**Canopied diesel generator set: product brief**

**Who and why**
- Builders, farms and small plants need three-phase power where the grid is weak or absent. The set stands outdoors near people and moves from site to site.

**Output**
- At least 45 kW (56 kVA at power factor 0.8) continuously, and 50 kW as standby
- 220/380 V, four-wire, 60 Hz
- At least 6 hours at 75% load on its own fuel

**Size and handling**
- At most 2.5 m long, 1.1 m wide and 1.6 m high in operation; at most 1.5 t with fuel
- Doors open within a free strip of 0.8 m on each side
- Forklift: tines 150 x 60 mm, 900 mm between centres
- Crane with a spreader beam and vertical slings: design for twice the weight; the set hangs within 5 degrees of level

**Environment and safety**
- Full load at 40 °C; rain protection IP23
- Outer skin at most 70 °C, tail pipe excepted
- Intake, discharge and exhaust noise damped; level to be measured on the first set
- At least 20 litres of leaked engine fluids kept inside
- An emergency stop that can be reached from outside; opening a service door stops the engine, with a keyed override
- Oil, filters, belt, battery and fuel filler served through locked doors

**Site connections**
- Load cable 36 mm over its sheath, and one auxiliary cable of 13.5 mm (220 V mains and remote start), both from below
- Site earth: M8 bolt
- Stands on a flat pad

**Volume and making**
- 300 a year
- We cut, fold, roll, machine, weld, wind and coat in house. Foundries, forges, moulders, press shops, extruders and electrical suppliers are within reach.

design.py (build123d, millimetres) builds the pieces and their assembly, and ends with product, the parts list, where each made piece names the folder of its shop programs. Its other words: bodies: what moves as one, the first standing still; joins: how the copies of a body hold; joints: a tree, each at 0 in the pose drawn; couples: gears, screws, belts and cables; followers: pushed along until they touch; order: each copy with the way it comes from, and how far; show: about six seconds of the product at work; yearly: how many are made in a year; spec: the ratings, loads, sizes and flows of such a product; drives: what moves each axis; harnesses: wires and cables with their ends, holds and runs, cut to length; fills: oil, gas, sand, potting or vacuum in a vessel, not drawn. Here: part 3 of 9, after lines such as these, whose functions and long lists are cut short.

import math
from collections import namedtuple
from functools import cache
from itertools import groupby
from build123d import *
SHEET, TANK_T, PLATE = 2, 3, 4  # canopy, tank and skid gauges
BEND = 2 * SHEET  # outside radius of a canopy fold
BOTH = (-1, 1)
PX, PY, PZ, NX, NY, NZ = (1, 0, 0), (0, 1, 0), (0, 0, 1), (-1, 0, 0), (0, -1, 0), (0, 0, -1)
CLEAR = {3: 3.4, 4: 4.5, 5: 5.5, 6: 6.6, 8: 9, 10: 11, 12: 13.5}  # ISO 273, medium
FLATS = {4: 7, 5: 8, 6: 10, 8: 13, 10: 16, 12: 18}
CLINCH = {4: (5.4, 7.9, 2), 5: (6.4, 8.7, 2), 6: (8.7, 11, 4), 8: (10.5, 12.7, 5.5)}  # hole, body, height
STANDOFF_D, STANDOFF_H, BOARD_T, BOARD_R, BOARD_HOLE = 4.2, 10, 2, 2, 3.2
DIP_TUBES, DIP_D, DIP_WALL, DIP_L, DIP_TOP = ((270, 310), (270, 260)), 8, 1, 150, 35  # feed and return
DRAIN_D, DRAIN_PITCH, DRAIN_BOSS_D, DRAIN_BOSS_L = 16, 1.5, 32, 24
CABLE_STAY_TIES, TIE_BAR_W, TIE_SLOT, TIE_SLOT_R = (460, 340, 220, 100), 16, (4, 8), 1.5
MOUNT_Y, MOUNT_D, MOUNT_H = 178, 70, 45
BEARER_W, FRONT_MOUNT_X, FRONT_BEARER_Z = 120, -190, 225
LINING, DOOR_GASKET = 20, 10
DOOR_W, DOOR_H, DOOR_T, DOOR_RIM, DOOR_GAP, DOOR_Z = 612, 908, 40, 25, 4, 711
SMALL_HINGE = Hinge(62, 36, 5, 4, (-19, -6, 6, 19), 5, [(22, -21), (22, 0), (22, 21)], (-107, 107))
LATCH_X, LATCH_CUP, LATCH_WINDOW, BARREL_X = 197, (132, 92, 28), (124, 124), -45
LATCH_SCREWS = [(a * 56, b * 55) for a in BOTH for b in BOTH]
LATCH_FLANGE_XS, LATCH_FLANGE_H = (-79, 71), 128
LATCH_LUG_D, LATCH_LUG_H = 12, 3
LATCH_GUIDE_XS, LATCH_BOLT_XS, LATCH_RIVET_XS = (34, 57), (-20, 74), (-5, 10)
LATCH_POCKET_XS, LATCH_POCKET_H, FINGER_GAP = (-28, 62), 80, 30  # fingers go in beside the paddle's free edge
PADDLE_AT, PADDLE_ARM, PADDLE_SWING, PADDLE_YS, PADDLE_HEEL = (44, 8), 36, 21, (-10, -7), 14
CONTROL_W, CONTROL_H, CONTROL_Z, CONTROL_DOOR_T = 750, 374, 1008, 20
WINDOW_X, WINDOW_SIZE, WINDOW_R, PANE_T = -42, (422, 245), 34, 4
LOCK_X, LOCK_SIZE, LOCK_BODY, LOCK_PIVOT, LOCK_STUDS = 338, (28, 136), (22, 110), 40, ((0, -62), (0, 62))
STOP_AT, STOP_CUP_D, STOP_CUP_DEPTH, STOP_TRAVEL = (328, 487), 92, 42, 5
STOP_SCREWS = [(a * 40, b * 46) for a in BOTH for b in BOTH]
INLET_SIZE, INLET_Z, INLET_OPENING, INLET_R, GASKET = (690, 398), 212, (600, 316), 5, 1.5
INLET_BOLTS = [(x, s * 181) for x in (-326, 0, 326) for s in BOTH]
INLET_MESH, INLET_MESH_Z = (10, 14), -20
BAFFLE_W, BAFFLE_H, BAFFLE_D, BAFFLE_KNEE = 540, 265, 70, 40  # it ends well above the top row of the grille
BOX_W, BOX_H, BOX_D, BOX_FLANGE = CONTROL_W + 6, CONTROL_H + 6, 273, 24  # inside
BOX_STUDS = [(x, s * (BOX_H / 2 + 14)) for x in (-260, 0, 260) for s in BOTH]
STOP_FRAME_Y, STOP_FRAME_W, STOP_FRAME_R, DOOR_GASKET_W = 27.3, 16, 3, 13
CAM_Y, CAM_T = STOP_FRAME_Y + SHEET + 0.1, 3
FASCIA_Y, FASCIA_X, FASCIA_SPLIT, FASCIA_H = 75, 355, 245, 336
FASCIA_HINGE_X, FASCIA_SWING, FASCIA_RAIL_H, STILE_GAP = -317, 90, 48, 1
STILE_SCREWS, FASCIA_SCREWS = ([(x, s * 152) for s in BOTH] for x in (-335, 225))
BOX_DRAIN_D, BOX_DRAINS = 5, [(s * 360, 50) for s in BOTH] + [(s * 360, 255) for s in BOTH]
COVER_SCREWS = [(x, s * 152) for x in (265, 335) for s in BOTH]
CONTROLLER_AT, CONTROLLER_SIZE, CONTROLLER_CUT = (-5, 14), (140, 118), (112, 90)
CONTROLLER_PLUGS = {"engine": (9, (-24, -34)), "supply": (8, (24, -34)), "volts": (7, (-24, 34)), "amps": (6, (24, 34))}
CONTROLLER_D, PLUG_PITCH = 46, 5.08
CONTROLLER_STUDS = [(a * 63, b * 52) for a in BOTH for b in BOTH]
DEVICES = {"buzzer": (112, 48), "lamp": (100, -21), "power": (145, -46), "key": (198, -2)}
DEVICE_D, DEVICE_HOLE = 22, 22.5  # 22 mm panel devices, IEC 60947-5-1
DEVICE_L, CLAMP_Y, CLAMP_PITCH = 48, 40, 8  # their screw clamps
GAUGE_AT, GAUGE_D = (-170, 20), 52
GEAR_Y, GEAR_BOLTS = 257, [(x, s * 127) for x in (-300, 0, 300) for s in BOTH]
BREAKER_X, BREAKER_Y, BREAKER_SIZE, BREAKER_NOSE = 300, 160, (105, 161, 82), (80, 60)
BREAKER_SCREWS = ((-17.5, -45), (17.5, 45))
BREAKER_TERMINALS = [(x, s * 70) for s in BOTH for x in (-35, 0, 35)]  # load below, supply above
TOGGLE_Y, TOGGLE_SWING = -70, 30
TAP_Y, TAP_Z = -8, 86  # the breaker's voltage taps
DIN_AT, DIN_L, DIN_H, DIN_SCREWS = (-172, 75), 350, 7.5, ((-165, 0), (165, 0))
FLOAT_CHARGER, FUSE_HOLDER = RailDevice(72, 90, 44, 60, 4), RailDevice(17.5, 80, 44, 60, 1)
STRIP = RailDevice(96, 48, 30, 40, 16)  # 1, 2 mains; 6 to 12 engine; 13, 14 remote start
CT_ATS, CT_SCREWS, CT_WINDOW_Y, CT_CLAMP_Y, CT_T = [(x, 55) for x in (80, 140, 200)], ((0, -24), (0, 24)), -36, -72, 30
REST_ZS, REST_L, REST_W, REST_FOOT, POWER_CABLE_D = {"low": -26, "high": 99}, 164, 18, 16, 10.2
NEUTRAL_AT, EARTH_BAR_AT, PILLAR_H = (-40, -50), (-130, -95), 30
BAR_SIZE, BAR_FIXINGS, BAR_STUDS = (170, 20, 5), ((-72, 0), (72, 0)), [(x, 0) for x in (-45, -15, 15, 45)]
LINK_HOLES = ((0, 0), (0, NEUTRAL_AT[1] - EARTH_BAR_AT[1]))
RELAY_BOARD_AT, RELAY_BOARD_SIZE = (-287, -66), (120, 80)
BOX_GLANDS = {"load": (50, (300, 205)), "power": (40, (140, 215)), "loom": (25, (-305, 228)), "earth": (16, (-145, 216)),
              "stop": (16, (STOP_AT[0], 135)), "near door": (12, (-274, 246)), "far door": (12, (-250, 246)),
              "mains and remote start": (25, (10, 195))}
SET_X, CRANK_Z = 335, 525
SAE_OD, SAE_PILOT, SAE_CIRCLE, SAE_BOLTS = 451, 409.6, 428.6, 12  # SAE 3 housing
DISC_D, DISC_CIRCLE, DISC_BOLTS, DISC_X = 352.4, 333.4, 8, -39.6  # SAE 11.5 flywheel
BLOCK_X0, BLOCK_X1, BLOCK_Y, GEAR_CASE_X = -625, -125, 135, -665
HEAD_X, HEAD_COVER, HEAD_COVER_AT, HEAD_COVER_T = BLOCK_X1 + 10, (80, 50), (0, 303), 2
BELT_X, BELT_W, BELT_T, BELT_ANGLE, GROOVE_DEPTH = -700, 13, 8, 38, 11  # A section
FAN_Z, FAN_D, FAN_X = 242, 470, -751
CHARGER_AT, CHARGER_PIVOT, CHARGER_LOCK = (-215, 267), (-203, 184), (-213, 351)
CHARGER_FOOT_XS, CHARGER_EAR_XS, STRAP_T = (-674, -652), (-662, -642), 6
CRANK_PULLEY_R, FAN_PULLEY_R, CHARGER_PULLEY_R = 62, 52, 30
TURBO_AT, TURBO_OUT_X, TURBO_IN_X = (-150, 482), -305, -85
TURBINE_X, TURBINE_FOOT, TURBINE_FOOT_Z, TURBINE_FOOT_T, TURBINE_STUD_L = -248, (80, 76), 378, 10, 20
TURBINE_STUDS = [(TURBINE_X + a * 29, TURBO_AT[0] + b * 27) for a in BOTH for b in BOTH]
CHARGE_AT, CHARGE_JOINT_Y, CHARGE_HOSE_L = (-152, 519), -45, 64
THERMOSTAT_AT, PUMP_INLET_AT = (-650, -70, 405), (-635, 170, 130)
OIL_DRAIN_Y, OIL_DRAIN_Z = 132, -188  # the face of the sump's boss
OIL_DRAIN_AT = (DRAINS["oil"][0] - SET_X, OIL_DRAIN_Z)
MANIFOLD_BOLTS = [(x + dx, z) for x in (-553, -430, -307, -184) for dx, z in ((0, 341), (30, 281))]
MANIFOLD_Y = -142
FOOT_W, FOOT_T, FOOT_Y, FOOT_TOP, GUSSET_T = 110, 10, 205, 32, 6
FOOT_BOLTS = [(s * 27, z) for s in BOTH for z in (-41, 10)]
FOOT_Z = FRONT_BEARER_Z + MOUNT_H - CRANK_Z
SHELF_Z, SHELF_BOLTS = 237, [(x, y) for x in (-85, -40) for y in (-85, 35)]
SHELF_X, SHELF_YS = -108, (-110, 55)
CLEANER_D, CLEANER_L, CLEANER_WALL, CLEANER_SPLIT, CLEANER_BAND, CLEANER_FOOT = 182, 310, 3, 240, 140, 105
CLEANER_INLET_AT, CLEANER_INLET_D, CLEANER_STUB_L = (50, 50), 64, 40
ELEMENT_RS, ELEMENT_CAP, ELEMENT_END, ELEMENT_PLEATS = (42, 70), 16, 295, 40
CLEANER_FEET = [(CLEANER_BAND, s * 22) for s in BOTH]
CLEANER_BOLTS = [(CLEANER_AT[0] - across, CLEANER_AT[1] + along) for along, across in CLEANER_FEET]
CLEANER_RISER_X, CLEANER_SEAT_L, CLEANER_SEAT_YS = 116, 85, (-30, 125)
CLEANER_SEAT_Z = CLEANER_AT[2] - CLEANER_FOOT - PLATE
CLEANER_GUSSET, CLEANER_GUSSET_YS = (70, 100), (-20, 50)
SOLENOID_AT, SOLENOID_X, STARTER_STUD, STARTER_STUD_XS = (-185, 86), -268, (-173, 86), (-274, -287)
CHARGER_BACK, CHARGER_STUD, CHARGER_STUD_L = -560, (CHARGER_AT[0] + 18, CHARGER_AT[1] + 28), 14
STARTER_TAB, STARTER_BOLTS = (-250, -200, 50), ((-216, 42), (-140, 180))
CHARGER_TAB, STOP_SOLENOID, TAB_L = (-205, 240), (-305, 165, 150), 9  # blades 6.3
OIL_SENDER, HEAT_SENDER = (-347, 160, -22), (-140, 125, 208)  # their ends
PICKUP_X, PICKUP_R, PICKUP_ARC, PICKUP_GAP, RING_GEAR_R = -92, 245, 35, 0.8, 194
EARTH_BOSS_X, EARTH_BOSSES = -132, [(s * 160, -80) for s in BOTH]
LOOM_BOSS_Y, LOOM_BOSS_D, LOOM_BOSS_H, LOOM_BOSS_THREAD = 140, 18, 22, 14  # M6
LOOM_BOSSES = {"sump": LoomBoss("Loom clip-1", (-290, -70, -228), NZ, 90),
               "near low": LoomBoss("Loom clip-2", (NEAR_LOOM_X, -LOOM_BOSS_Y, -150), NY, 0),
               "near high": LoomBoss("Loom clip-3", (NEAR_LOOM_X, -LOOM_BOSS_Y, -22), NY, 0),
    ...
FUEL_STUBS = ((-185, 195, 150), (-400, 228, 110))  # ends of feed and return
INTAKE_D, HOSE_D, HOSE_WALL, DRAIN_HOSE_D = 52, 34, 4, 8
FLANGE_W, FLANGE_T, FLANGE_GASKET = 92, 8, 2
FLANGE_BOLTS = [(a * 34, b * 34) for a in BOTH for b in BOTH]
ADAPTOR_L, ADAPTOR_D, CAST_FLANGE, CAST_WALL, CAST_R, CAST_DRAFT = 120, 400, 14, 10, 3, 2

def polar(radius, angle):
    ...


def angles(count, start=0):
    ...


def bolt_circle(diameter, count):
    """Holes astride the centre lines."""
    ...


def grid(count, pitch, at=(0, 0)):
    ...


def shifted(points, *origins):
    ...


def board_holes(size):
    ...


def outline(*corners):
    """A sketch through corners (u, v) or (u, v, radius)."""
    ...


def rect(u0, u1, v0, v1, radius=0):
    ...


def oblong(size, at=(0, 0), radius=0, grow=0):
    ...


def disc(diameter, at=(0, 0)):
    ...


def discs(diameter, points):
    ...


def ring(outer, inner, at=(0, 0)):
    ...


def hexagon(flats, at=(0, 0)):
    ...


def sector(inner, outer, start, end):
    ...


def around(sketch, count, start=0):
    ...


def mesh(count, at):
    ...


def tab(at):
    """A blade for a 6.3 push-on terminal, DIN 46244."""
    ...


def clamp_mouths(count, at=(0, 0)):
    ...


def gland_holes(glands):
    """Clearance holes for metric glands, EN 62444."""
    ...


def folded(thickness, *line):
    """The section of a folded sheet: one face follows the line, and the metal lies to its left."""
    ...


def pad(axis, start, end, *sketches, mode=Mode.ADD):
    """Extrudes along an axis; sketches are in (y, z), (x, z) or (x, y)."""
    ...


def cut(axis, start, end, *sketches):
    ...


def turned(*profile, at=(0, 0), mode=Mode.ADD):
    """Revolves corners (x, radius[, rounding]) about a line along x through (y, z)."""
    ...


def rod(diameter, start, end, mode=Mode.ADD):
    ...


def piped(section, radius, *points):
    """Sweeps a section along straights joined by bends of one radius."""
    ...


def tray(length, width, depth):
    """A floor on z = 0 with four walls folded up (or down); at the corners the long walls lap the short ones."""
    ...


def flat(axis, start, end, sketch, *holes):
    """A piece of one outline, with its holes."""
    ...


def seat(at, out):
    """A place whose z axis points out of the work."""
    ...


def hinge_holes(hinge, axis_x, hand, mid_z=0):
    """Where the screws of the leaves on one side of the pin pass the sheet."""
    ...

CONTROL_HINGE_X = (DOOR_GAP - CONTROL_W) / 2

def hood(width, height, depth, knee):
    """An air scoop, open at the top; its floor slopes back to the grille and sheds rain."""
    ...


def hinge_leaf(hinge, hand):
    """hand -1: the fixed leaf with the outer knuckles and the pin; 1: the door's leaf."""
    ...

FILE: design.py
def make_latch_housing():
    x, floor, lug = PADDLE_AT[0], LATCH_CUP[2], LATCH_CUP[1] / 2 + LATCH_LUG_H
    lean = math.radians(PADDLE_SWING)
    with BuildPart() as housing:
        pad("Y", -3, 0, rect(*LATCH_FLANGE_XS, -LATCH_FLANGE_H / 2, LATCH_FLANGE_H / 2, 12))
        pad("Y", 0, floor, oblong(LATCH_CUP, radius=4))
        fillet(housing.faces().sort_by(Axis.Y)[-1].edges(), 1.5)
        pad("Z", -lug, lug, disc(LATCH_LUG_D, PADDLE_AT))  # the ends of the paddle's pin lie in two lugs
        cut("Y", -3, floor - 3, rect(*LATCH_POCKET_XS, -LATCH_POCKET_H / 2, LATCH_POCKET_H / 2, 4))
        cut("Y", -3, 0, *discs(CLEAR[5], LATCH_SCREWS))
        pad("Y", floor, floor + 5, rect(-64, -26, -22, 22, 8))
        pad("Y", floor, 52, rect(*LATCH_GUIDE_XS, -20, 20))
        cut("X", *LATCH_GUIDE_XS, rect(38.4, 49.1, -12.1, 12.1), rect(49, 52, -10, 10))
        cut("Y", floor - 3, floor, rect(x - (floor - PADDLE_AT[1]) * math.tan(lean) - 3 / math.cos(lean), x + 3, -5.5, 5.5))
        cut("Y", floor, 49, rect(LATCH_GUIDE_XS[0], x + 3, -5.5, 5.5))
        cut("Z", -44, 44, disc(6.1, PADDLE_AT))
        cut("Y", -3, floor + 5, disc(19, (BARREL_X, 0)))
    return housing.part


def make_latch_barrel():
    with BuildPart() as barrel:
        pad("Y", -3, 40, disc(19))
        pad("Y", -5, -3, disc(23))
        pad("Y", LATCH_CUP[2] + 5, 37, hexagon(23))
        pad("Y", 40, 43, rect(-7, 7, -7, 19, 6))
        cut("Y", -5, 5, oblong((2, 9)))
    return barrel.part


def make_latch_paddle():  # from its pin
    edge, z = LATCH_POCKET_XS[0] + FINGER_GAP - PADDLE_AT[0], LATCH_POCKET_H / 2 - 0.2
    with BuildPart() as paddle:
        pad("Y", *PADDLE_YS, rect(edge, PADDLE_HEEL, -z, z, 4))
        pad("Z", -z, z, disc(10), rect(-3, 3, PADDLE_YS[1], 0))
        pad("Z", -43.8, 43.8, disc(6))
        pad("Z", -5, 5, rect(-3, 3, 0, PADDLE_ARM), disc(6, (0, PADDLE_ARM)))
    return paddle.part


def make_latch_bolt():
    tail, tip = LATCH_BOLT_XS
    with BuildPart() as bolt:
        pad("Z", -12, 12, outline((0, 38.5), (tip, 38.5), (tip, 40), (tip - 9, 49), (0, 49)))
        pad("Y", 38.5, 49, outline((tail, -15, 3), (LATCH_GUIDE_XS[0], -15), (LATCH_GUIDE_XS[0], 15), (tail, 15, 3)))
        pad("Y", 49, 51, *discs(11, [(x, 0) for x in LATCH_RIVET_XS]))
        chamfer(bolt.edges().group_by(Axis.Y)[-1], 1.5)
        cut("Y", 38, 49, rect(PADDLE_AT[0] - 3, PADDLE_AT[0] + 17, -5.5, 5.5))
    return bolt.part


# ================================================================ control end (x across the end, y inward)
def make_inlet_panel():
    return flat("Y", -SHEET, 0, oblong(INLET_SIZE, radius=INLET_R), *mesh(INLET_MESH, (0, INLET_MESH_Z)),
                *discs(CLEAR[8], INLET_BOLTS))


def make_inlet_gasket():
    return flat("Y", -GASKET, 0, oblong(INLET_SIZE, radius=INLET_R), oblong(INLET_OPENING, radius=INLET_R),
                *discs(CLEAR[8], INLET_BOLTS))


def make_inlet_baffle():
    return hood(BAFFLE_W, BAFFLE_H, BAFFLE_D, BAFFLE_KNEE)


CONTROL_DOOR = (CONTROL_W - 2 * DOOR_GAP, CONTROL_H - 2 * DOOR_GAP)


def window(inset):
    return oblong(WINDOW_SIZE, radius=WINDOW_R - inset, grow=-inset)


def make_control_door():
    with BuildPart() as door:
        add(Rot(-90, 0, 0) * tray(*CONTROL_DOOR, CONTROL_DOOR_T))
        cut("Y", 0, SHEET, Pos(WINDOW_X, 0) * window(6), oblong(LOCK_BODY, (LOCK_X, 0), 2, grow=0.3),
            *discs(CLEAR[4], shifted(LOCK_STUDS, (LOCK_X, 0))), *discs(CLINCH[5][0], hinge_holes(SMALL_HINGE, CONTROL_HINGE_X, 1)))
    return door.part


def make_window_rubber():
    with BuildPart() as rubber:
        pad("Y", -4, PANE_T + 3, window(0))
        cut("Y", -4, PANE_T + 3, window(16))
        chamfer(rubber.faces().sort_by(Axis.Y)[0].edges(), 2)
        cut("Y", 0, SHEET, Face(window(-1).outer_wire(), [window(6).outer_wire()]))
        cut("Y", 0, PANE_T, window(10))
    return rubber.part


def make_window_pane():
    return flat("Y", 0, PANE_T, window(10))


def make_small_hinge_frame_leaf():
    return hinge_leaf(SMALL_HINGE, -1)


def make_small_hinge_door_leaf():
    return hinge_leaf(SMALL_HINGE, 1)


def quarter_turn_seat(start, end, at=(0, 0)):
    """The bore of a spindle along y, with the pocket that limits its lug to a quarter turn."""
    cut("Y", start, end, disc(8.1, at))
    cut("Y", 3.9, 8.1, Pos(*at) * sector(3, 7.6, -90, 90))


def quarter_turn_spindle(start, end):
    pad("Y", start, end, disc(8))
    pad("Y", 4, 8, sector(3, 7.5, 0, 90))


def make_lock_housing():
    with BuildPart() as lock:
        pad("Y", -3, 0, oblong(LOCK_SIZE, radius=4))
        pad("Y", 0, 18, oblong(LOCK_BODY, radius=2))
        pad("Y", 0, 8, *discs(4, LOCK_STUDS))
        pad("Y", -6, -3, rect(-9, 9, -62, -46, 3))
        quarter_turn_seat(-3, 18, (0, LOCK_PIVOT))
    return lock.part


def make_lock_handle():
    with BuildPart() as handle:
        pad("Y", -7, -3.1, rect(-9, 9, -82, 16, 5))
        quarter_turn_spindle(-4, CAM_Y)
        pad("Y", CAM_Y, CAM_Y + CAM_T - 0.3, oblong((5.6, 5.6)))
        cut("Y", CAM_Y - 8, CAM_Y + CAM_T, disc(4))
    return handle.part


def make_lock_cam():
    with BuildPart() as cam:
        pad("Y", CAM_Y, CAM_Y + CAM_T, rect(-8, 33, -14, 14, 5))
        cut("Y", CAM_Y, CAM_Y + CAM_T, oblong((5.7, 5.7)))
        cut("X", 12, 33, *[outline((CAM_Y, s * 3), (CAM_Y, s * 14), (CAM_Y + 2.4, s * 14)) for s in BOTH])  # ramps that draw the door in
    return cam.part


def make_control_box():
    z, front, back = BOX_H / 2 + SHEET, 3 * SHEET, BOX_D + SHEET
    with BuildPart() as box:
        pad("X", -BOX_W / 2, BOX_W / 2, folded(SHEET, (front, -z - BOX_FLANGE), (front, -z), (back, -z), (back, z), (front, z),
                                               (front, z + BOX_FLANGE)))
        cut("Y", front - SHEET, front, *discs(CLEAR[6], BOX_STUDS))
        cut("Y", BOX_D, back, *discs(CLEAR[6], GEAR_BOLTS))
        cut("Z", -z, SHEET - z, *gland_holes(BOX_GLANDS), *discs(BOX_DRAIN_D, BOX_DRAINS))
    return box.part


def make_control_box_side():
    z, back = BOX_H / 2 + SHEET, BOX_D + SHEET
    return flat("X", -SHEET / 2, SHEET / 2, outline((SHEET, -z), (back, -z, BEND), (back, z, BEND), (SHEET, z)))


def make_door_stop_frame():  # with its sides, a gutter that is welded tight all round and drains outward
    x, z, lip, back = CONTROL_W / 2, CONTROL_H / 2 + SHEET, BOX_H / 2 + SHEET + BOX_FLANGE, STOP_FRAME_Y + SHEET
    with BuildPart() as frame:
        pad("X", -x, x, folded(SHEET, (2 * SHEET, -lip), (2 * SHEET, -z), (back, -z), (back, z), (2 * SHEET, z), (2 * SHEET, lip)))
        cut("Y", SHEET, back, oblong((CONTROL_W, CONTROL_H), radius=STOP_FRAME_R, grow=-STOP_FRAME_W), *discs(6, BOX_STUDS))
    return frame.part


def make_stop_frame_side():  # its ears cover the frame's outer bends
    z, back = CONTROL_H / 2 + SHEET, STOP_FRAME_Y + SHEET
    half = [(back, z, BEND), (2 * SHEET, z, SHEET), (2 * SHEET, z + BEND), (SHEET, z + BEND)]
    return flat("X", -SHEET / 2, SHEET / 2, outline(*half, *[(y, -level, *radius) for y, level, *radius in half[::-1]]))


def make_control_door_gasket():  # the door's rim squeezes it by a quarter
    return flat("Y", -DOOR_GASKET, 0, oblong((CONTROL_W, CONTROL_H), grow=-SHEET),
                oblong((CONTROL_W, CONTROL_H), radius=STOP_FRAME_R, grow=-SHEET - DOOR_GASKET_W))


def make_fascia_rail():
    z = BOX_H / 2
    with BuildPart() as rail:
        pad("X", -BOX_W / 2, BOX_W / 2, folded(SHEET, (20, z), (0, z), (0, z - FASCIA_RAIL_H)))
        cut("Y", 0, SHEET, *discs(CLINCH[5][0], sorted({(s * x, abs(level)) for x, level in STILE_SCREWS + FASCIA_SCREWS + COVER_SCREWS
                                                        for s in BOTH})))
    return rail.part


def make_fascia_stile():  # shuts the dead front between the rails, beside the hinge plate and the breaker's cover
    z = BOX_H / 2 - FASCIA_RAIL_H
    return flat("Y", 0, SHEET, rect(FASCIA_X + STILE_GAP, BOX_W / 2, -z, z))


def make_hinge_plate():  # screwed on, so that the gear plate can pass
    return flat("Y", 0, SHEET, rect(-FASCIA_X, FASCIA_HINGE_X - STILE_GAP, -FASCIA_H / 2, FASCIA_H / 2, 3),
                *discs(CLEAR[5], STILE_SCREWS), *discs(CLINCH[5][0], hinge_holes(SMALL_HINGE, FASCIA_HINGE_X, -1)))


def make_fascia():
    """With its two screws out it swings open on the fuses, the terminal strip and the neutral and earth bars."""
    return flat("Y", 0, SHEET, rect(FASCIA_HINGE_X + STILE_GAP, FASCIA_SPLIT - 1, -FASCIA_H / 2, FASCIA_H / 2, 3),
                oblong(CONTROLLER_CUT, CONTROLLER_AT, 1, grow=0.5),
                *discs(DEVICE_HOLE, DEVICES.values()), disc(GAUGE_D + 0.5, GAUGE_AT), *discs(CLEAR[5], FASCIA_SCREWS),
                *discs(CLEAR[4], shifted(CONTROLLER_STUDS, CONTROLLER_AT)),
                *discs(CLINCH[5][0], hinge_holes(SMALL_HINGE, FASCIA_HINGE_X, 1)))


def make_breaker_cover():
    return flat("Y", 0, SHEET, rect(FASCIA_SPLIT + 1, FASCIA_X, -FASCIA_H / 2, FASCIA_H / 2, 3),
                oblong(BREAKER_NOSE, (BREAKER_X, 0), 1, grow=1), *discs(CLEAR[5], COVER_SCREWS))


def make_controller():
    with BuildPart() as unit:
        pad("Y", -12, 0, oblong(CONTROLLER_SIZE, radius=9))
        chamfer(unit.faces().sort_by(Axis.Y)[0].edges(), 2)
        pad("Y", 0, 36, oblong(CONTROLLER_CUT, radius=2))
        for ways, at in CONTROLLER_PLUGS.values():  # headers for pluggable terminals 5.08
            pad("Y", 36, CONTROLLER_D, oblong((ways * PLUG_PITCH, 9), at, grow=1.5))
            cut("Y", CONTROLLER_D - 8, CONTROLLER_D, oblong((ways * PLUG_PITCH, 9), at, grow=0.2))
        pad("Y", 0, 9, *discs(4, CONTROLLER_STUDS))
        cut("Y", -12, -11, oblong((76, 40), (0, 12), 2))
        pad("Y", -13, -12, *discs(14, grid((5, 1), (23, 0), (0, -34))), *discs(10, grid((1, 3), (0, 16), (54, 14))))
    return unit.part


def panel_device(bezel, proud, diameter=DEVICE_D, rear_clamps=0):
    """A bezel in front of the panel and a threaded barrel through it; wires enter from behind, or two from below."""
    with BuildPart() as device:
        pad("Y", -proud, 0, bezel)
        chamfer(device.faces().sort_by(Axis.Y)[0].edges(), 1.5)
        pad("Y", 0, 14, disc(diameter))
        pad("Y", 14, DEVICE_L, disc(diameter - 2))
        if rear_clamps:
            cut("Y", CLAMP_Y, DEVICE_L, *clamp_mouths(rear_clamps))
        else:
            cut("Z", -diameter / 2, 0, *clamp_mouths(2, (0, CLAMP_Y)))
    return device.part


def make_buzzer():
    with BuildPart() as buzzer:
        add(panel_device(disc(30), 16))
        cut("Y", -16, -12, *discs(2, bolt_circle(12, 6)))  # sound holes
    return buzzer.part


def make_alarm_lamp():
    return panel_device(disc(30), 12)


def make_fuel_gauge():
    with BuildPart() as gauge:
        add(panel_device(disc(GAUGE_D + 7), 6, GAUGE_D, 3))
        cut("Y", -6, -4, disc(GAUGE_D - 4))
        cut("Y", -4, -3.5, *[Rot(0, 0, a) * rect(16, 22, -0.5, 0.5) for a in range(30, 151, 30)])
        pad("Y", -5, -4, Rot(0, 0, 40) * rect(-3, 15, -0.8, 0.8))
    return gauge.part

def rotary_switch(bezel):
    with BuildPart() as switch:
        add(panel_device(bezel, 5))
        quarter_turn_seat(-5, 12)
    return switch.part


def make_key_switch():
    return rotary_switch(disc(32))


def make_switch_key():
    with BuildPart() as key:
        pad("Y", -8, -5.1, disc(18))
        quarter_turn_spindle(-6, 11.9)
        pad("X", -1, 1, rect(-16, -7, -6, 6, 3))
    return key.part


def make_power_switch():
    return rotary_switch(oblong((30, 30), radius=3))


def make_power_knob():
    with BuildPart() as knob:
        pad("Y", -12, -5.1, disc(26))
        pad("Y", -24, -12, oblong((8, 26), radius=3))
        quarter_turn_spindle(-6, 11.9)
    return knob.part


def make_stop_cup():
    with BuildPart() as cup:
        pad("Y", -3, 0, oblong((116, 126), radius=45))
        pad("Y", 0, STOP_CUP_DEPTH, disc(STOP_CUP_D))
        cut("Y", -3, STOP_CUP_DEPTH - SHEET, disc(STOP_CUP_D - 4))
        cut("Y", -3, STOP_CUP_DEPTH, disc(DEVICE_HOLE), *discs(CLEAR[4], STOP_SCREWS))
    return cup.part


def make_stop_switch():
    with BuildPart() as switch:
        add(panel_device(disc(30), 17, rear_clamps=2))
        cut("Y", -17, 0, disc(12.1))
        cut("Y", -8, STOP_TRAVEL - 4, disc(16.2))
    return switch.part


def make_stop_button():
    with BuildPart() as button:
        pad("Y", -34, -17 - STOP_TRAVEL, disc(40))
        chamfer(button.faces().sort_by(Axis.Y)[0].edges(), 4)
        pad("Y", -24, -8, disc(12))
        pad("Y", -8, -4, disc(16))
    return button.part


PILLAR_ATS = shifted(BAR_FIXINGS, NEUTRAL_AT, EARTH_BAR_AT)


def make_gear_plate():
    back = BOX_D - GEAR_Y - SHEET
    with BuildPart() as plate:
        pad("X", -FASCIA_X, FASCIA_X, folded(SHEET, (back, 139), (back, 113), (0, 113), (0, -113), (back, -113), (back, -139)))
        cut("Y", back, back + SHEET, *discs(CLINCH[6][0], GEAR_BOLTS))
        cut("Y", 0, SHEET, *discs(CLINCH[4][0], shifted(DIN_SCREWS, DIN_AT) + shifted(CT_SCREWS, *CT_ATS)),
            *discs(CLINCH[6][0], PILLAR_ATS),
            *discs(STANDOFF_D, shifted(board_holes(RELAY_BOARD_SIZE), RELAY_BOARD_AT)))
    return plate.part


def make_breaker_bracket():
    back = GEAR_Y - BREAKER_Y - SHEET
    with BuildPart() as bracket:
        pad("X", -50, 50, folded(SHEET, (back, 100), (back, 78), (0, 78), (0, -78), (back, -78), (back, -100)))
        cut("Y", 0, SHEET, *discs(CLINCH[4][0], BREAKER_SCREWS))
    return bracket.part


def make_cable_rest():  # holds the three lines in the middle of the transformers' windows
    x, top = REST_L / 2, CT_WINDOW_Y + POWER_CABLE_D / 2 + SHEET
    with BuildPart() as rest:
        pad("Z", -REST_W / 2, REST_W / 2,
            folded(SHEET, (x + REST_FOOT, 0), (x, 0), (x, top), (-x, top), (-x, 0), (-x - REST_FOOT, 0)))
        cut("Y", top - SHEET, top, *[oblong(TIE_SLOT, (line - CT_ATS[1][0] + s * 6, 0), TIE_SLOT_R) for line, _ in CT_ATS for s in BOTH])
    return rest.part


def make_breaker():  # from its back
    front, lean = -BREAKER_SIZE[2], math.radians(TOGGLE_SWING / 2)
    throw = (TOGGLE_Y - front + 8) * math.tan(lean) + 4 / math.cos(lean)
    with BuildPart() as breaker:
        pad("Y", front, 0, oblong(BREAKER_SIZE, radius=3))
        pad("Y", front - 8, front, oblong(BREAKER_NOSE, radius=2))
        cut("Y", front, -24, *[oblong((27, 26), at) for at in BREAKER_TERMINALS])
        cut("Y", -24, -6, *discs(8, BREAKER_TERMINALS))
        cut("Y", front, -10, *discs(9, BREAKER_SCREWS))
        cut("Y", -10, 0, *discs(CLEAR[4], BREAKER_SCREWS))
        cut("Y", front - 8, TOGGLE_Y + 8, oblong((14.2, 2 * throw)))
        cut("X", -12, 12, disc(6.1, (TOGGLE_Y, 0)))
        pad("Y", TAP_Y - 10, TAP_Y, *[oblong((12, 10), (x, TAP_Z - 2)) for x, _ in BREAKER_TERMINALS[3:]])
        pad("Y", TAP_Y, TAP_Y + TAB_L, *[tab((x, TAP_Z)) for x, _ in BREAKER_TERMINALS[3:]])
    return breaker.part


def make_breaker_toggle():
    with BuildPart() as toggle:
        pad("X", -7, 7, rect(-40, 4, -4, 4, 2))
        pad("X", -11.9, 11.9, disc(6))
    return toggle.part


def make_din_rail():  # DIN rail, hat 35 x 7.5
    half = [(13.5, 0), (13.5, -6.5), (17.5, -6.5), (17.5, -7.5), (12.5, -7.5), (12.5, -1)]
    with BuildPart() as rail:
        pad("X", -DIN_L / 2, DIN_L / 2, outline(*[(y, z) for z, y in half], *[(y, -z) for z, y in half[::-1]]))
        cut("Y", -1, 0, *discs(5.3, DIN_SCREWS))
    return rail.part


def rail_device(width, height, shoulder, nose, poles):
    """A DIN foot on y = 0, with a terminal mouth above and below for each pole."""
    z = height / 2
    with BuildPart() as device:
        pad("X", -width / 2, width / 2, rect(-shoulder, 4, -z, z, 1), rect(-nose, -1, -min(22.5, z - 6), min(22.5, z - 6), 1))
        cut("X", -width / 2, width / 2, rect(0, 1.1, -17.6, 17.6), rect(0, 4, -16.3, 16.3))
        for s in BOTH:
            cut("Z", s * (z - 8), s * z, *discs(4, grid((poles, 1), (width / poles, 0), (0, -shoulder / 2))))
    return device.part


def make_float_charger():
    return rail_device(*FLOAT_CHARGER)


def make_fuse_holder():
    return rail_device(*FUSE_HOLDER)


def make_terminal_strip():
    return rail_device(*STRIP)


def make_current_transformer():
    with BuildPart() as transformer:
        pad("Z", -CT_T / 2, CT_T / 2, outline((-27, 0), (-27, -66, 14), (27, -66, 14), (27, 0)))
        pad("Z", -CT_T / 2, 0, oblong((22, 12), (0, CT_CLAMP_Y)))
        cut("Z", -CT_T / 2, CT_T / 2, disc(22, (0, CT_WINDOW_Y)))
        cut("Z", -CT_T / 2, -5, *clamp_mouths(2, (0, CT_CLAMP_Y)))
        pad("Y", -4, 0, oblong((20, 60), radius=3))
        cut("Y", -4, 0, *discs(CLEAR[4], CT_SCREWS))
    return transformer.part


def make_busbar():  # neutral and earth
    return flat("Y", -BAR_SIZE[2], 0, oblong(BAR_SIZE), *discs(CLEAR[6], BAR_FIXINGS), *discs(CLINCH[8][0], BAR_STUDS))


def make_neutral_link():  # earths the star point
    half = BAR_SIZE[1] / 2
    return flat("Y", -BAR_SIZE[2], 0, rect(-half, half, -half, LINK_HOLES[1][1] + half), *discs(CLEAR[8], LINK_HOLES))


def board(size):
    return flat("Z", 0, BOARD_T, oblong(size, radius=BOARD_R), *discs(BOARD_HOLE, board_holes(size)))


def make_relay_board():  # start and fuel relays
    return board(RELAY_BOARD_SIZE)


# ================================================================ engine, bought complete (from the flywheel housing's face)
CYLINDER_XS = [x for x, _ in grid((4, 1), (120, 0), ((BLOCK_X0 + BLOCK_X1) / 2, 0))]
FOOT_HOLES = shifted(FOOT_BOLTS, (FRONT_MOUNT_X - SET_X, 0))


def cylinder_block():
    side = [(122, -100), (122, 45, 20), (100, 95, 20), (100, 240)]
    with BuildPart() as block:
        pad("Z", -213, -107, rect(-585, -150, -122, 122, 28))
        chamfer(block.faces().sort_by(Axis.Z)[0].edges(), 10)
        cut("Z", -213, -176, *discs(22, [(x, s * 127) for x in (-456, -344, -232) for s in BOTH]))  # beads in the sump
        pad("Y", 105, OIL_DRAIN_Y, disc(28, OIL_DRAIN_AT))
        cut("Y", OIL_DRAIN_Y - 18, OIL_DRAIN_Y, disc(DRAIN_D, OIL_DRAIN_AT))
        pad("Z", -110, -100, rect(BLOCK_X0, BLOCK_X1, 1 - BLOCK_Y, BLOCK_Y - 1))
        pad("Z", -116, -110, *[hexagon(10, at) for at in grid((8, 2), (62, 256), ((BLOCK_X0 + BLOCK_X1) / 2, 0))])
        pad("X", BLOCK_X0, BLOCK_X1, outline(*side, *[(-c[0], *c[1:]) for c in side[::-1]]))
        pad("Z", 105, 232, *[disc(110, (x, -52)) for x in CYLINDER_XS])
        pad("Y", 3 - BLOCK_Y, BLOCK_Y - 3, rect(BLOCK_X0, BLOCK_X1, -62, -52), rect(BLOCK_X0, BLOCK_X1, 4, 14),
            *[rect(x - 6, x + 6, -58, 36) for x in (-470, -375, -285)],
            *[rect(x - 8, x + 8, -100, -60) for x in (-425, -348, -292, -233, -178)], ring(30, 16, (-264, -80)))
        pad("Y", -BLOCK_Y, BLOCK_Y, oblong((FOOT_W - 14, 80), (FRONT_MOUNT_X - SET_X, -15), 10), rect(-200, -170, -52, 20))
        for s in BOTH:
            cut("Y", s * (BLOCK_Y - 24), s * BLOCK_Y, *discs(12, FOOT_HOLES), *discs(10, [(-185, z) for z in (-38, -14, 9)]))
        pad("Y", -122, -95, *[disc(LOOM_BOSS_D + 6, LOOM_BOSSES[b].at[::2]) for b in ("fuse", "relay")])  # their bosses' feet
        for (x, y, z), flats in ((OIL_SENDER, 27), (HEAT_SENDER, 19)):
            pad("Y", 95, y, hexagon(flats, (x, z)))
            pad("Y", y, y + TAB_L, tab((x, z)))
    return block.part


def cylinder_head():
    with BuildPart() as head:
        pad("Z", 371, 440, rect(BLOCK_X0 + 20, BLOCK_X1 - 8, -76, 70, 22))
        chamfer(head.faces().sort_by(Axis.Z)[-1].edges(), 14)
        pad("Z", 365, 371, rect(BLOCK_X0 + 14, BLOCK_X1, -88, 78, 24))
        pad("Z", 240, 365, rect(BLOCK_X0, HEAD_X, -108, 104, 4))
        pad("X", HEAD_X, HEAD_X + HEAD_COVER_T, oblong(HEAD_COVER, HEAD_COVER_AT, 12, grow=12))  # cover of the water jacket
        pad("X", HEAD_X + HEAD_COVER_T, HEAD_X + HEAD_COVER_T + 4, *[hexagon(FLATS[6], at) for at in grid((2, 2), HEAD_COVER, HEAD_COVER_AT)])
        pad("Z", 440, 458, disc(46, (-540, 0)), *[hexagon(17, (x, 0)) for x in (-460, -375, -290)])
        for x, y in ((BLOCK_X0 + 6, -62), (BLOCK_X1 + 2, 60)):  # lifting eyes
            pad("X", x, x + 6, Face(rect(y - 26, y + 26, 330, 480, 25).outer_wire(),
                                    [rect(y - 16, y + 16, 425, 470, 15).outer_wire()]))
    return head.part


def flywheel_housing():
    with BuildPart() as housing:
        turned((BLOCK_X1, 0), (BLOCK_X1, 175), (-108, 204), (-22, 208), (-22, SAE_OD / 2), (0, SAE_OD / 2), (0, 0))
        turned((-122, 0), (-122, 57), (-20, 57, 24), (-20, 0), at=(-182, 102))
        pad("X", -134, -122, disc(126, (-182, 102)), disc(36, STARTER_BOLTS[0]), disc(36, (-140, 158)))
        pad("Y", -210, 210, rect(-112, -22, -100, -70, 4), rect(-112, -22, -48, -18, 4))
        pad("Y", -212, -190, Face(rect(-112, -22, -18, 40, 4).outer_wire(), [rect(-92, -30, -12, 14, 6).outer_wire()]))
        for s in BOTH:
            cut("Y", s * 202, s * 210, *discs(11, grid((2, 2), (47, 50), (-66, -59))))
        pad("Y", -142, 142, outline((-100, 130), (-22, 130), (-22, 166), (-100, 157, 4)))  # ribs on the shoulders
        pad("Y", -108, 58, rect(-100, -30, 170, 194, 3))
        pad("Z", 170, SHELF_Z, rect(-104, -24, -102, 52, 8))
        cut("Z", SHELF_Z - 20, SHELF_Z, *discs(8, SHELF_BOLTS))
        turned((-105, 0), (-105, 197), (-8, 197), (-8, SAE_PILOT / 2), (0, SAE_PILOT / 2), (0, 0), mode=Mode.SUBTRACT)
        cut("X", -20, 0, *discs(10, bolt_circle(SAE_CIRCLE, SAE_BOLTS)))
        rod(16, (PICKUP_X, *polar(RING_GEAR_R + PICKUP_GAP, PICKUP_ARC)),
            (PICKUP_X, *polar(PICKUP_R, PICKUP_ARC)))  # speed pickup
        pad("X", EARTH_BOSS_X, -110, *discs(24, EARTH_BOSSES))
        cut("X", EARTH_BOSS_X, EARTH_BOSS_X + 18, *discs(8, EARTH_BOSSES))
    return housing.part


def gear_case():
    """With water pump, thermostat, and the charging alternator's bracket and slotted strap."""
    with BuildPart() as case:
        pad("X", GEAR_CASE_X, BLOCK_X0, outline((-105, -95, 20), (115, -95, 20), (128, 60), (128, 200, 30), (-60, 200, 30),
                                                (-105, 60)))
        turned((-686, 0), (-686, 26), (-668, 34), (-660, 62), (BLOCK_X0, 62), (BLOCK_X0, 0), at=(0, FAN_Z))
        x, y, z = THERMOSTAT_AT
        pad("Z", 285, z - 40, rect(x - 24, BLOCK_X0, y - 28, y + 50, 14))
        pad("Z", z - 40, z - 30, disc(60, (x, y)))
        pad("Z", z - 30, z, ring(HOSE_D, HOSE_D - 6, (x, y)))
        x, y, z = PUMP_INLET_AT
        piped(ring(HOSE_D, HOSE_D - 6), 30, (x, y, z), (x, y, FAN_Z - 10), (x, 40, FAN_Z - 10))
        foot, ear, (y, z) = CHARGER_FOOT_XS[1], CHARGER_EAR_XS[0], CHARGER_LOCK
        pad("X", foot, foot + 24, outline((-70, 130), (-70, 190), (-216, 198, 12), (-216, 170, 12)))
        cut("X", foot, foot + 24, disc(8, CHARGER_PIVOT))
        pad("X", ear - STRAP_T, ear, rect(y - 24, -90, z - 12, z + 12, 10))
        cut("X", ear - STRAP_T, ear, rect(y - 16, y + 40, z - CLEAR[8] / 2, z + CLEAR[8] / 2, 4))
        cut("X", -686, -640, disc(20.1, (0, FAN_Z)))
    return case.part


def fuel_system():  # injection pump with stop solenoid, pipes and injectors
    with BuildPart() as pump:
        pad("X", -600, -370, rect(98, 145, 90, 190, 10))
        pad("X", -590, -370, rect(120, 200, 80, 200, 18))
        x, *at = STOP_SOLENOID
        pad("X", -370, x, disc(48, at))
        pad("X", x, x + TAB_L, tab(at))
        for x, y, z in FUEL_STUBS:
            pad("Y", y - 35, y, ring(DIP_D, DIP_D - 2 * DIP_WALL, (x, z)))
        piped(disc(DIP_D), 14, (-185, 130, 165), (-185, 130, 280), (-225, 157, 280))  # separator to filter
        piped(disc(DIP_D), 14, (-285, 174, 230), (-390, 174, 230), (-390, 174, 195))  # filter to pump
        for k, x in enumerate(CYLINDER_XS):
            piped(disc(6), 14, (-560 + 36 * k, 174, 195), (-560 + 36 * k, 174, 240), (x, 174, 395), (x, 91, 395))
            pad("Z", 360, 404, hexagon(19, (x, 92)))  # injector
        pad("X", CYLINDER_XS[0], CYLINDER_XS[-1], disc(5, (92, 380)))  # leak-off pipe
        pad("Y", 195, 222, disc(46, (-480, 130)))  # lift pump with its hand primer
        pad("Z", 145, 200, disc(18, (-480, 211)))
    return pump.part


def engine_services():
    with BuildPart() as services:
        piped(disc(14), 16, (-198, -100, 280), (-198, -118, 262), (-198, -118, 238), (-420, -118, 215), (-440, -118, 30))  # oil return
        piped(disc(12), 12, (-195, TURBO_AT[0], TURBO_AT[1] - 36), (-195, TURBO_AT[0], 418), (-195, -99, 392), (-195, -99, 360))
        piped(disc(6), 12, (-195, TURBO_AT[0] + 36, TURBO_AT[1]), (-195, -96, TURBO_AT[1]), (-212, -96, 420),
              (-212, -96, 360))  # the turbocharger's oil feed
        piped(disc(16), 14, (-165, -60, 402), (-165, -98, 402), (-165, -98, 360))  # breather
        pad("Z", 110, 262, disc(16, (-150, -106)))
        pad("Z", 235, 247, disc(20, (-150, -106)), rect(-150, -122, -110, -100, 1))  # its clip
        pad("Y", -114, -110, hexagon(FLATS[6], (-130, 241)))
        piped(disc(9), 40, (-445, 110, -85), (-445, 150, -60), (-445, 215, 45))  # dipstick
        pad("X", -448, -442, ring(34, 22, (222, 56)))
        pad("X", -590, -160, rect(100, 170, 300, 355, 16))  # inlet manifold and charge pipe
        x, z = CHARGE_AT
        piped(disc(INTAKE_D), 50, (x, CHARGE_JOINT_Y + 8, z), (x, 135, z), (-200, 135, 330))
        cut("Y", CHARGE_JOINT_Y, 70, disc(INTAKE_D - 8, CHARGE_AT))
        pad("Z", 180, 310, disc(80, (-250, 174)))  # fuel filter
        pad("Z", 60, 170, disc(70, (-185, 130)))  # water separator
        pad("Y", 95, 240, disc(84, (-290, 70)))  # oil filter
    return services.part


def loom_boss():
    with BuildPart() as boss:
        pad("Z", -LOOM_BOSS_H, 0, disc(LOOM_BOSS_D))
        cut("Z", -LOOM_BOSS_THREAD, 0, disc(6))
    return boss.part


def make_engine():
    with BuildPart() as engine:
        add([cylinder_block(), cylinder_head(), flywheel_housing(), gear_case(), fuel_system(), engine_services(),
             *[seat(b.at, b.out) * loom_boss() for b in LOOM_BOSSES.values()]])
        cut("X", GEAR_CASE_X, -105, disc(70.1))
    return engine.part


def make_exhaust_manifold():
    at, neck = (TURBINE_X, TURBO_AT[0]), TURBINE_FOOT_Z - TURBINE_FOOT_T
    with BuildPart() as manifold:
        pad("X", -585, -140, rect(-165, -118, 292, 330, 14))
        fillet(manifold.faces().filter_by(Plane.YZ).edges(), 10)
        pad("Y", MANIFOLD_Y, -108, *[outline((x - 16, z + 12, 10), (x + 14, z + 12, 10), (x + 46, z - 72, 10), (x + 14, z - 72, 10))
                                     for x, z in MANIFOLD_BOLTS[::2]])
        pad("Z", 312, 331, rect(-290, -166, -168, -122, 4))
        loft([Plane.XY.offset(z) * oblong(size, (TURBINE_X, y), 14)
              for z, y, size in ((331, -145, (78, 42)), (345, -147, (54, 44)), (neck, at[1], (48, 50)))])
        pad("Z", neck, TURBINE_FOOT_Z, oblong(TURBINE_FOOT, at, 10))
        cut("Y", MANIFOLD_Y, MANIFOLD_Y + 22, *discs(8, MANIFOLD_BOLTS))
    return manifold.part


def make_turbine():
    (y, z), top = TURBO_AT, TURBINE_FOOT_Z + TURBINE_FOOT_T
    with BuildPart() as turbine:
        pad("X", TURBINE_X - 22, TURBINE_X + 22,
            outline((y - 25, top), (y + 25, top), (y + 25, z - 55, 20), (y + 52, z - 28, 30), (y + 52, z + 54, 50),
                    (y - 60, z + 54, 56), (y - 60, z - 22, 40), (y - 25, z - 66, 20)))  # the scroll
        fillet([edge for edge in turbine.faces().filter_by(Plane.YZ).edges() if edge.center().Z > top + 1], 16)
        turned((TURBO_OUT_X, 0), (TURBO_OUT_X, 32), (-280, 34), (-262, 42), (-216, 42), (-216, 52), (-206, 52), (-206, 32), (-184, 32),
               (-184, 0), at=TURBO_AT)
        pad("X", -204, -186, rect(y - 10, y + 10, z - 36, z), rect(y, y + 36, z - 8, z + 8))  # oil ports
        pad("X", TURBO_OUT_X, TURBO_OUT_X + 14, oblong((FLANGE_W, FLANGE_W), TURBO_AT, 12))
        pad("Z", TURBINE_FOOT_Z, top, oblong(TURBINE_FOOT, (TURBINE_X, y), 10))
        pad("Z", top, top + TURBINE_STUD_L, *discs(8, TURBINE_STUDS))
        cut("X", TURBO_OUT_X, TURBO_OUT_X + 14, disc(46, TURBO_AT), *discs(8, shifted(FLANGE_BOLTS, TURBO_AT)))
    return turbine.part


def make_compressor():
    with BuildPart() as housing:
        turned((-184, 0), (-184, 66), (-174, 66), (-174, 63), (-128, 63, 22), (-126, 31), (-120, 31), (-120, INTAKE_D / 2),
               (TURBO_IN_X, INTAKE_D / 2),
               (TURBO_IN_X, 22), (-125, 22), (-125, 0), at=TURBO_AT)
        lugs = shifted(bolt_circle(132, 6), TURBO_AT)
        pad("X", -183, -168, *discs(15, lugs))
        pad("X", -168, -163, *[hexagon(10, at) for at in lugs])
        pad("Y", TURBO_AT[0] - 65, TURBO_AT[0], rect(-172, -146, TURBO_AT[1] - 14, TURBO_AT[1] + 14, 2))
        pad("Y", TURBO_AT[0], CHARGE_JOINT_Y - 8, disc(INTAKE_D - 8, CHARGE_AT))
        pad("Y", CHARGE_JOINT_Y - 36, CHARGE_JOINT_Y - 8, disc(INTAKE_D, CHARGE_AT))
        cut("Y", CHARGE_JOINT_Y - 50, CHARGE_JOINT_Y, disc(INTAKE_D - 14, CHARGE_AT))
    return housing.part


def make_starter():
    motor, studs = (-160, 168), (STARTER_STUD, (2 * SOLENOID_AT[0] - STARTER_STUD[0], STARTER_STUD[1]))
    (y, z), (tab_x, *tab_at) = SOLENOID_AT, STARTER_TAB
    with BuildPart() as starter:
        turned((-332, 0), (-332, 36, 10), (-292, 36), (-292, 38), (-286, 38), (-286, 36), (-226, 36), (-226, 38), (-218, 38),
               (-195, 34, 30), (-170, 22), (-170, 0), at=motor)
        pad("X", -150, -134, outline((-122, 192, 12), (-160, 196, 12), (-228, 120, 20), (-232, 28, 12), (-196, 28, 12),
                                     (-136, 80, 20)))
        pad("X", -159, -150, *[hexagon(FLATS[10], at) for at in STARTER_BOLTS])
        pad("X", -200, -150, outline((-140, 165, 12), (-180, 165, 12), (-220, 105, 20), (-208, 56, 20), (-150, 56, 20)))
        pad("Y", -172, -166, outline((-215, 140), (-150, 140), (-150, 182)))
        pad("X", -190, -150, disc(20, (-212, 112)))
        pad("X", SOLENOID_X, -200, oblong((54, 52), SOLENOID_AT, 12))
        pad("X", STARTER_STUD_XS[1], SOLENOID_X, *discs(8, studs))
        pad("X", STARTER_STUD_XS[0], SOLENOID_X, *[hexagon(FLATS[8], at) for at in studs])
        for reach, section in ((38, disc(20, (-235, z))), (46, hexagon(FLATS[8], (-235, z))), (52, disc(8, (-235, z)))):
            pad("Y", y - reach, y, section)  # the motor's terminal
        pad("X", tab_x, tab_x + 18, rect(tab_at[0] - 7, tab_at[0] + 7, tab_at[1] - 7, z, 2))
        pad("X", tab_x - TAB_L, tab_x, tab(tab_at))
        pad("X", -322, -190, disc(6, (-186, 134)))
        pad("X", -324, -312, disc(18, (-183, 138)))
    return starter.part


def make_charging_alternator():
    with BuildPart() as unit:
        turned((-688, 0), (-688, 20), (-678, 24), (-674, 56, 10), (-640, 56), (-640, 54), (-622, 54), (-622, 56), (-592, 56),
               (-592, 0), at=CHARGER_AT)
        loft([Plane.YZ.offset(x) * Pos(*CHARGER_AT) * outline(*[(*polar(r, a), 12) for a in angles(8, 22.5)])
              for x, r in ((-592, 56), (-565, 55), (CHARGER_BACK, 50))], ruled=True)
        vents = [Pos(*CHARGER_AT) * s for s in around(rect(44, 60, -2.4, 2.4), 36)]
        cut("X", -668, -648, *vents)
        cut("X", -616, -598, *vents)
        cut("X", CHARGER_BACK - 4, CHARGER_BACK,
            *[Pos(*CHARGER_AT) * Rot(0, 0, -20) * oblong((5, 20), at) for at in grid((3, 2), (10, 24), (-24, 6))])
        pad("X", *CHARGER_EAR_XS, outline((-250, 306), (-185, 310), (-201, 364, 10), (-224, 364, 10)))
        cut("X", *CHARGER_EAR_XS, disc(8, CHARGER_LOCK))
        pad("X", *CHARGER_FOOT_XS, outline((-240, 222), (-180, 226), (-188, 170, 12), (-218, 170, 12)))
        cut("X", *CHARGER_FOOT_XS, disc(CLEAR[8], CHARGER_PIVOT))
        pad("X", CHARGER_BACK, CHARGER_BACK + 3, *discs(8, shifted([polar(38, a) for a in angles(3, -35)], CHARGER_AT)))
        pad("X", -672, -596, *discs(13, shifted(bolt_circle(112, 4), CHARGER_AT)))
        pad("X", CHARGER_BACK, CHARGER_BACK + CHARGER_STUD_L, disc(6, CHARGER_STUD))
        pad("X", CHARGER_BACK, CHARGER_BACK + TAB_L, tab(CHARGER_TAB))
        cut("X", -688, -640, disc(15.1, CHARGER_AT))
    return unit.part


def belt_section(radius, depth):
    """Corners (x, radius) of a V that reaches down from the back of the belt."""
    back, root = radius + BELT_T, BELT_W / 2 - depth * math.tan(math.radians(BELT_ANGLE / 2))
    return (-BELT_W / 2, back), (-root, back - depth), (root, back - depth), (BELT_W / 2, back)


def pulley(radius):
    """The rim of a one-groove pulley, about x = 0."""
    x, rim = BELT_W / 2 + 2.5, radius + BELT_T
    turned((-x, 0), (-x, rim), *belt_section(radius, GROOVE_DEPTH), (x, rim), (x, 0))


def make_crankshaft():
    """The engine's output: pulley, shaft and flywheel with ring gear."""
    with BuildPart() as wheel:
        pulley(CRANK_PULLEY_R)
    with BuildPart() as crank:
        turned((BELT_X, 0), (BELT_X, 42), (GEAR_CASE_X - 0.1, 42), (GEAR_CASE_X - 0.1, 35), (-104.9, 35), (-104.9, 60), (-100, 60),
               (-100, RING_GEAR_R), (-85, RING_GEAR_R), (-85, 188),
               (DISC_X + 8, 188), (DISC_X + 8, DISC_D / 2), (DISC_X, DISC_D / 2), (DISC_X, 150), (DISC_X - 16, 150),
               (DISC_X - 16, 0))
        add(Pos(BELT_X, 0, 0) * wheel.part)
        cut("X", DISC_X - 22, DISC_X, *discs(10, bolt_circle(DISC_CIRCLE, DISC_BOLTS)))
    return crank.part


def make_fan_pulley():
    with BuildPart() as hub:
        pulley(FAN_PULLEY_R)
        pad("X", FAN_X - BELT_X + 2, 13.9, disc(56))
        pad("X", FAN_X - BELT_X - 6, 55, disc(20))
    return hub.part


def make_charger_pulley():
    with BuildPart() as hub:
        pulley(CHARGER_PULLEY_R)
        pad("X", 0, 11.9, disc(26))
        pad("X", 0, 55, disc(15))
        pad("X", -17, 0, hexagon(22))
    return hub.part


def make_cooling_fan():
    """Seven twisted, round-tipped blades that push the air toward the core."""
    tip = FAN_D / 2
    reach = sector(20, tip, 90 - 14, 90 + 14)
    with BuildPart() as blade:
        loft([Plane.XY.offset(z) * Rot(0, 0, twist) * oblong((3, chord))
              for z, chord, twist in ((60, 56, 40), (150, 100, 27), (tip, 126, 20))])
        pad("X", -40, 40, reach.fillet_2d(28, reach.vertices().group_by(Axis.Y)[-1]), mode=Mode.INTERSECT)
    with BuildPart() as fan:
        add([Rot(a, 0, 0) * blade.part for a in angles(7, 42)])
        pad("X", -22, 22, disc(150))
        cut("X", 2, 22, disc(138))
        cut("X", -22, -2, disc(138))
        cut("X", -2, 2, disc(20))
    return fan.part


def make_fan_belt():
    wheels = [(Vector(0, 0), CRANK_PULLEY_R), (Vector(0, FAN_Z), FAN_PULLEY_R), (Vector(*CHARGER_AT), CHARGER_PULLEY_R)]
    normals = [(b - a).normalized().rotate(Axis.Z, -math.degrees(math.acos((r - s) / (b - a).length)))
               for (a, r), (b, s) in zip(wheels, wheels[1:] + wheels[:1])]
    edges = []
    for k, (centre, radius) in enumerate(wheels):
        come, go, (onward, next_radius) = normals[k - 1], normals[k], wheels[(k + 1) % 3]
        edges.append(Edge.make_three_point_arc(*[centre + n * radius for n in (come, (come + go).normalized(), go)]))
        edges.append(Edge.make_line(centre + go * radius, onward + go * next_radius))
    loop = Plane.YZ * Wire(edges)
    with BuildPart() as belt:
        sweep(Plane(loop @ 0, x_dir=PX, z_dir=loop % 0) * outline(*belt_section(0, BELT_T)), loop)
    return belt.part


def make_engine_foot():
    """From the crank's height on the block's pad, y outward."""
    with BuildPart() as foot:
        pad("X", -FOOT_W / 2, FOOT_W / 2, folded(FOOT_T, (0, FOOT_TOP), (0, FOOT_Z), (FOOT_Y - BLOCK_Y, FOOT_Z)))
        cut("Y", 0, FOOT_T, *discs(CLEAR[12], FOOT_BOLTS))
        cut("Z", FOOT_Z, FOOT_Z + FOOT_T, disc(CLEAR[12], (0, MOUNT_Y - BLOCK_Y)))
    return foot.part


def make_foot_gusset():
    toe = FOOT_Y - BLOCK_Y - FOOT_T
    return flat("X", -GUSSET_T / 2, GUSSET_T / 2, outline((16, 0), (toe, 0), (toe, 6), (6, 190), (0, 190), (0, 16)))


def make_cleaner_bracket():
    top, riser, tip, (near, far) = CLEANER_SEAT_Z, CLEANER_RISER_X, CLEANER_RISER_X + CLEANER_SEAT_L, CLEANER_SEAT_YS
    with BuildPart() as bracket:
        pad("Y", SHELF_YS[0], far, folded(PLATE, (SHELF_X, SHELF_Z), (riser, SHELF_Z), (riser, top), (tip, top)))
        cut("Z", SHELF_Z, SHELF_Z + PLATE, outline((SHELF_X, far), (SHELF_X, SHELF_YS[1]), (20, SHELF_YS[1]), (riser - 25, far)),
            *discs(CLEAR[8], SHELF_BOLTS))
        cut("X", riser - PLATE, tip,
            outline((SHELF_YS[0], SHELF_Z + 25), (near, top - 20), (near, top + PLATE), (SHELF_YS[0], top + PLATE)))
        cut("Z", top, top + PLATE, *discs(CLEAR[8], CLEANER_BOLTS))
    return bracket.part


def make_cleaner_gusset():
    toe, top, snipe = *CLEANER_GUSSET, 2 * PLATE
    return flat("Y", -PLATE / 2, PLATE / 2, outline((snipe, 0), (toe, 0), (toe, 6), (6, top), (0, top), (0, snipe)))


def make_cleaner_stay():  # props the bracket on the two top bolts of the alternator's frame
    y, z = STAY_HOLES[0]
    return flat("X", -PLATE, 0, rect(-y - 14, y + 14, z - 14, SHELF_Z, 4), disc(ADAPTOR_D + 2 * CAST_R + 1),
                *discs(CLEAR[10], STAY_HOLES))


def make_air_cleaner():  # along x from its outlet end; the air enters at a tangent and spins its dust out
    r, wall, stub = CLEANER_D / 2, CLEANER_WALL, INTAKE_D / 2
    with BuildPart() as cleaner:
        turned((0, 0), (0, r, 14), (CLEANER_SPLIT, r), (CLEANER_SPLIT, 0))
        pad("X", CLEANER_BAND - 20, CLEANER_BAND + 20, disc(CLEANER_D + 8), rect(-36, 36, -CLEANER_FOOT, -60))
        pad("Y", -r - CLEANER_STUB_L, 0, disc(CLEANER_INLET_D, CLEANER_INLET_AT))
        turned((wall, 0), (wall, r - wall, 14 - wall), (CLEANER_SPLIT, r - wall), (CLEANER_SPLIT, 0), mode=Mode.SUBTRACT)
        cut("Y", -r - CLEANER_STUB_L, 0, disc(CLEANER_INLET_D - 2 * wall, CLEANER_INLET_AT))
        pad("X", -CLEANER_STUB_L, wall + ELEMENT_CAP, disc(2 * stub))
        cut("X", -CLEANER_STUB_L, wall + ELEMENT_CAP, disc(2 * (stub - wall)))
        cut("Z", -CLEANER_FOOT, 18 - CLEANER_FOOT, *discs(8, CLEANER_FEET))
    return cleaner.part
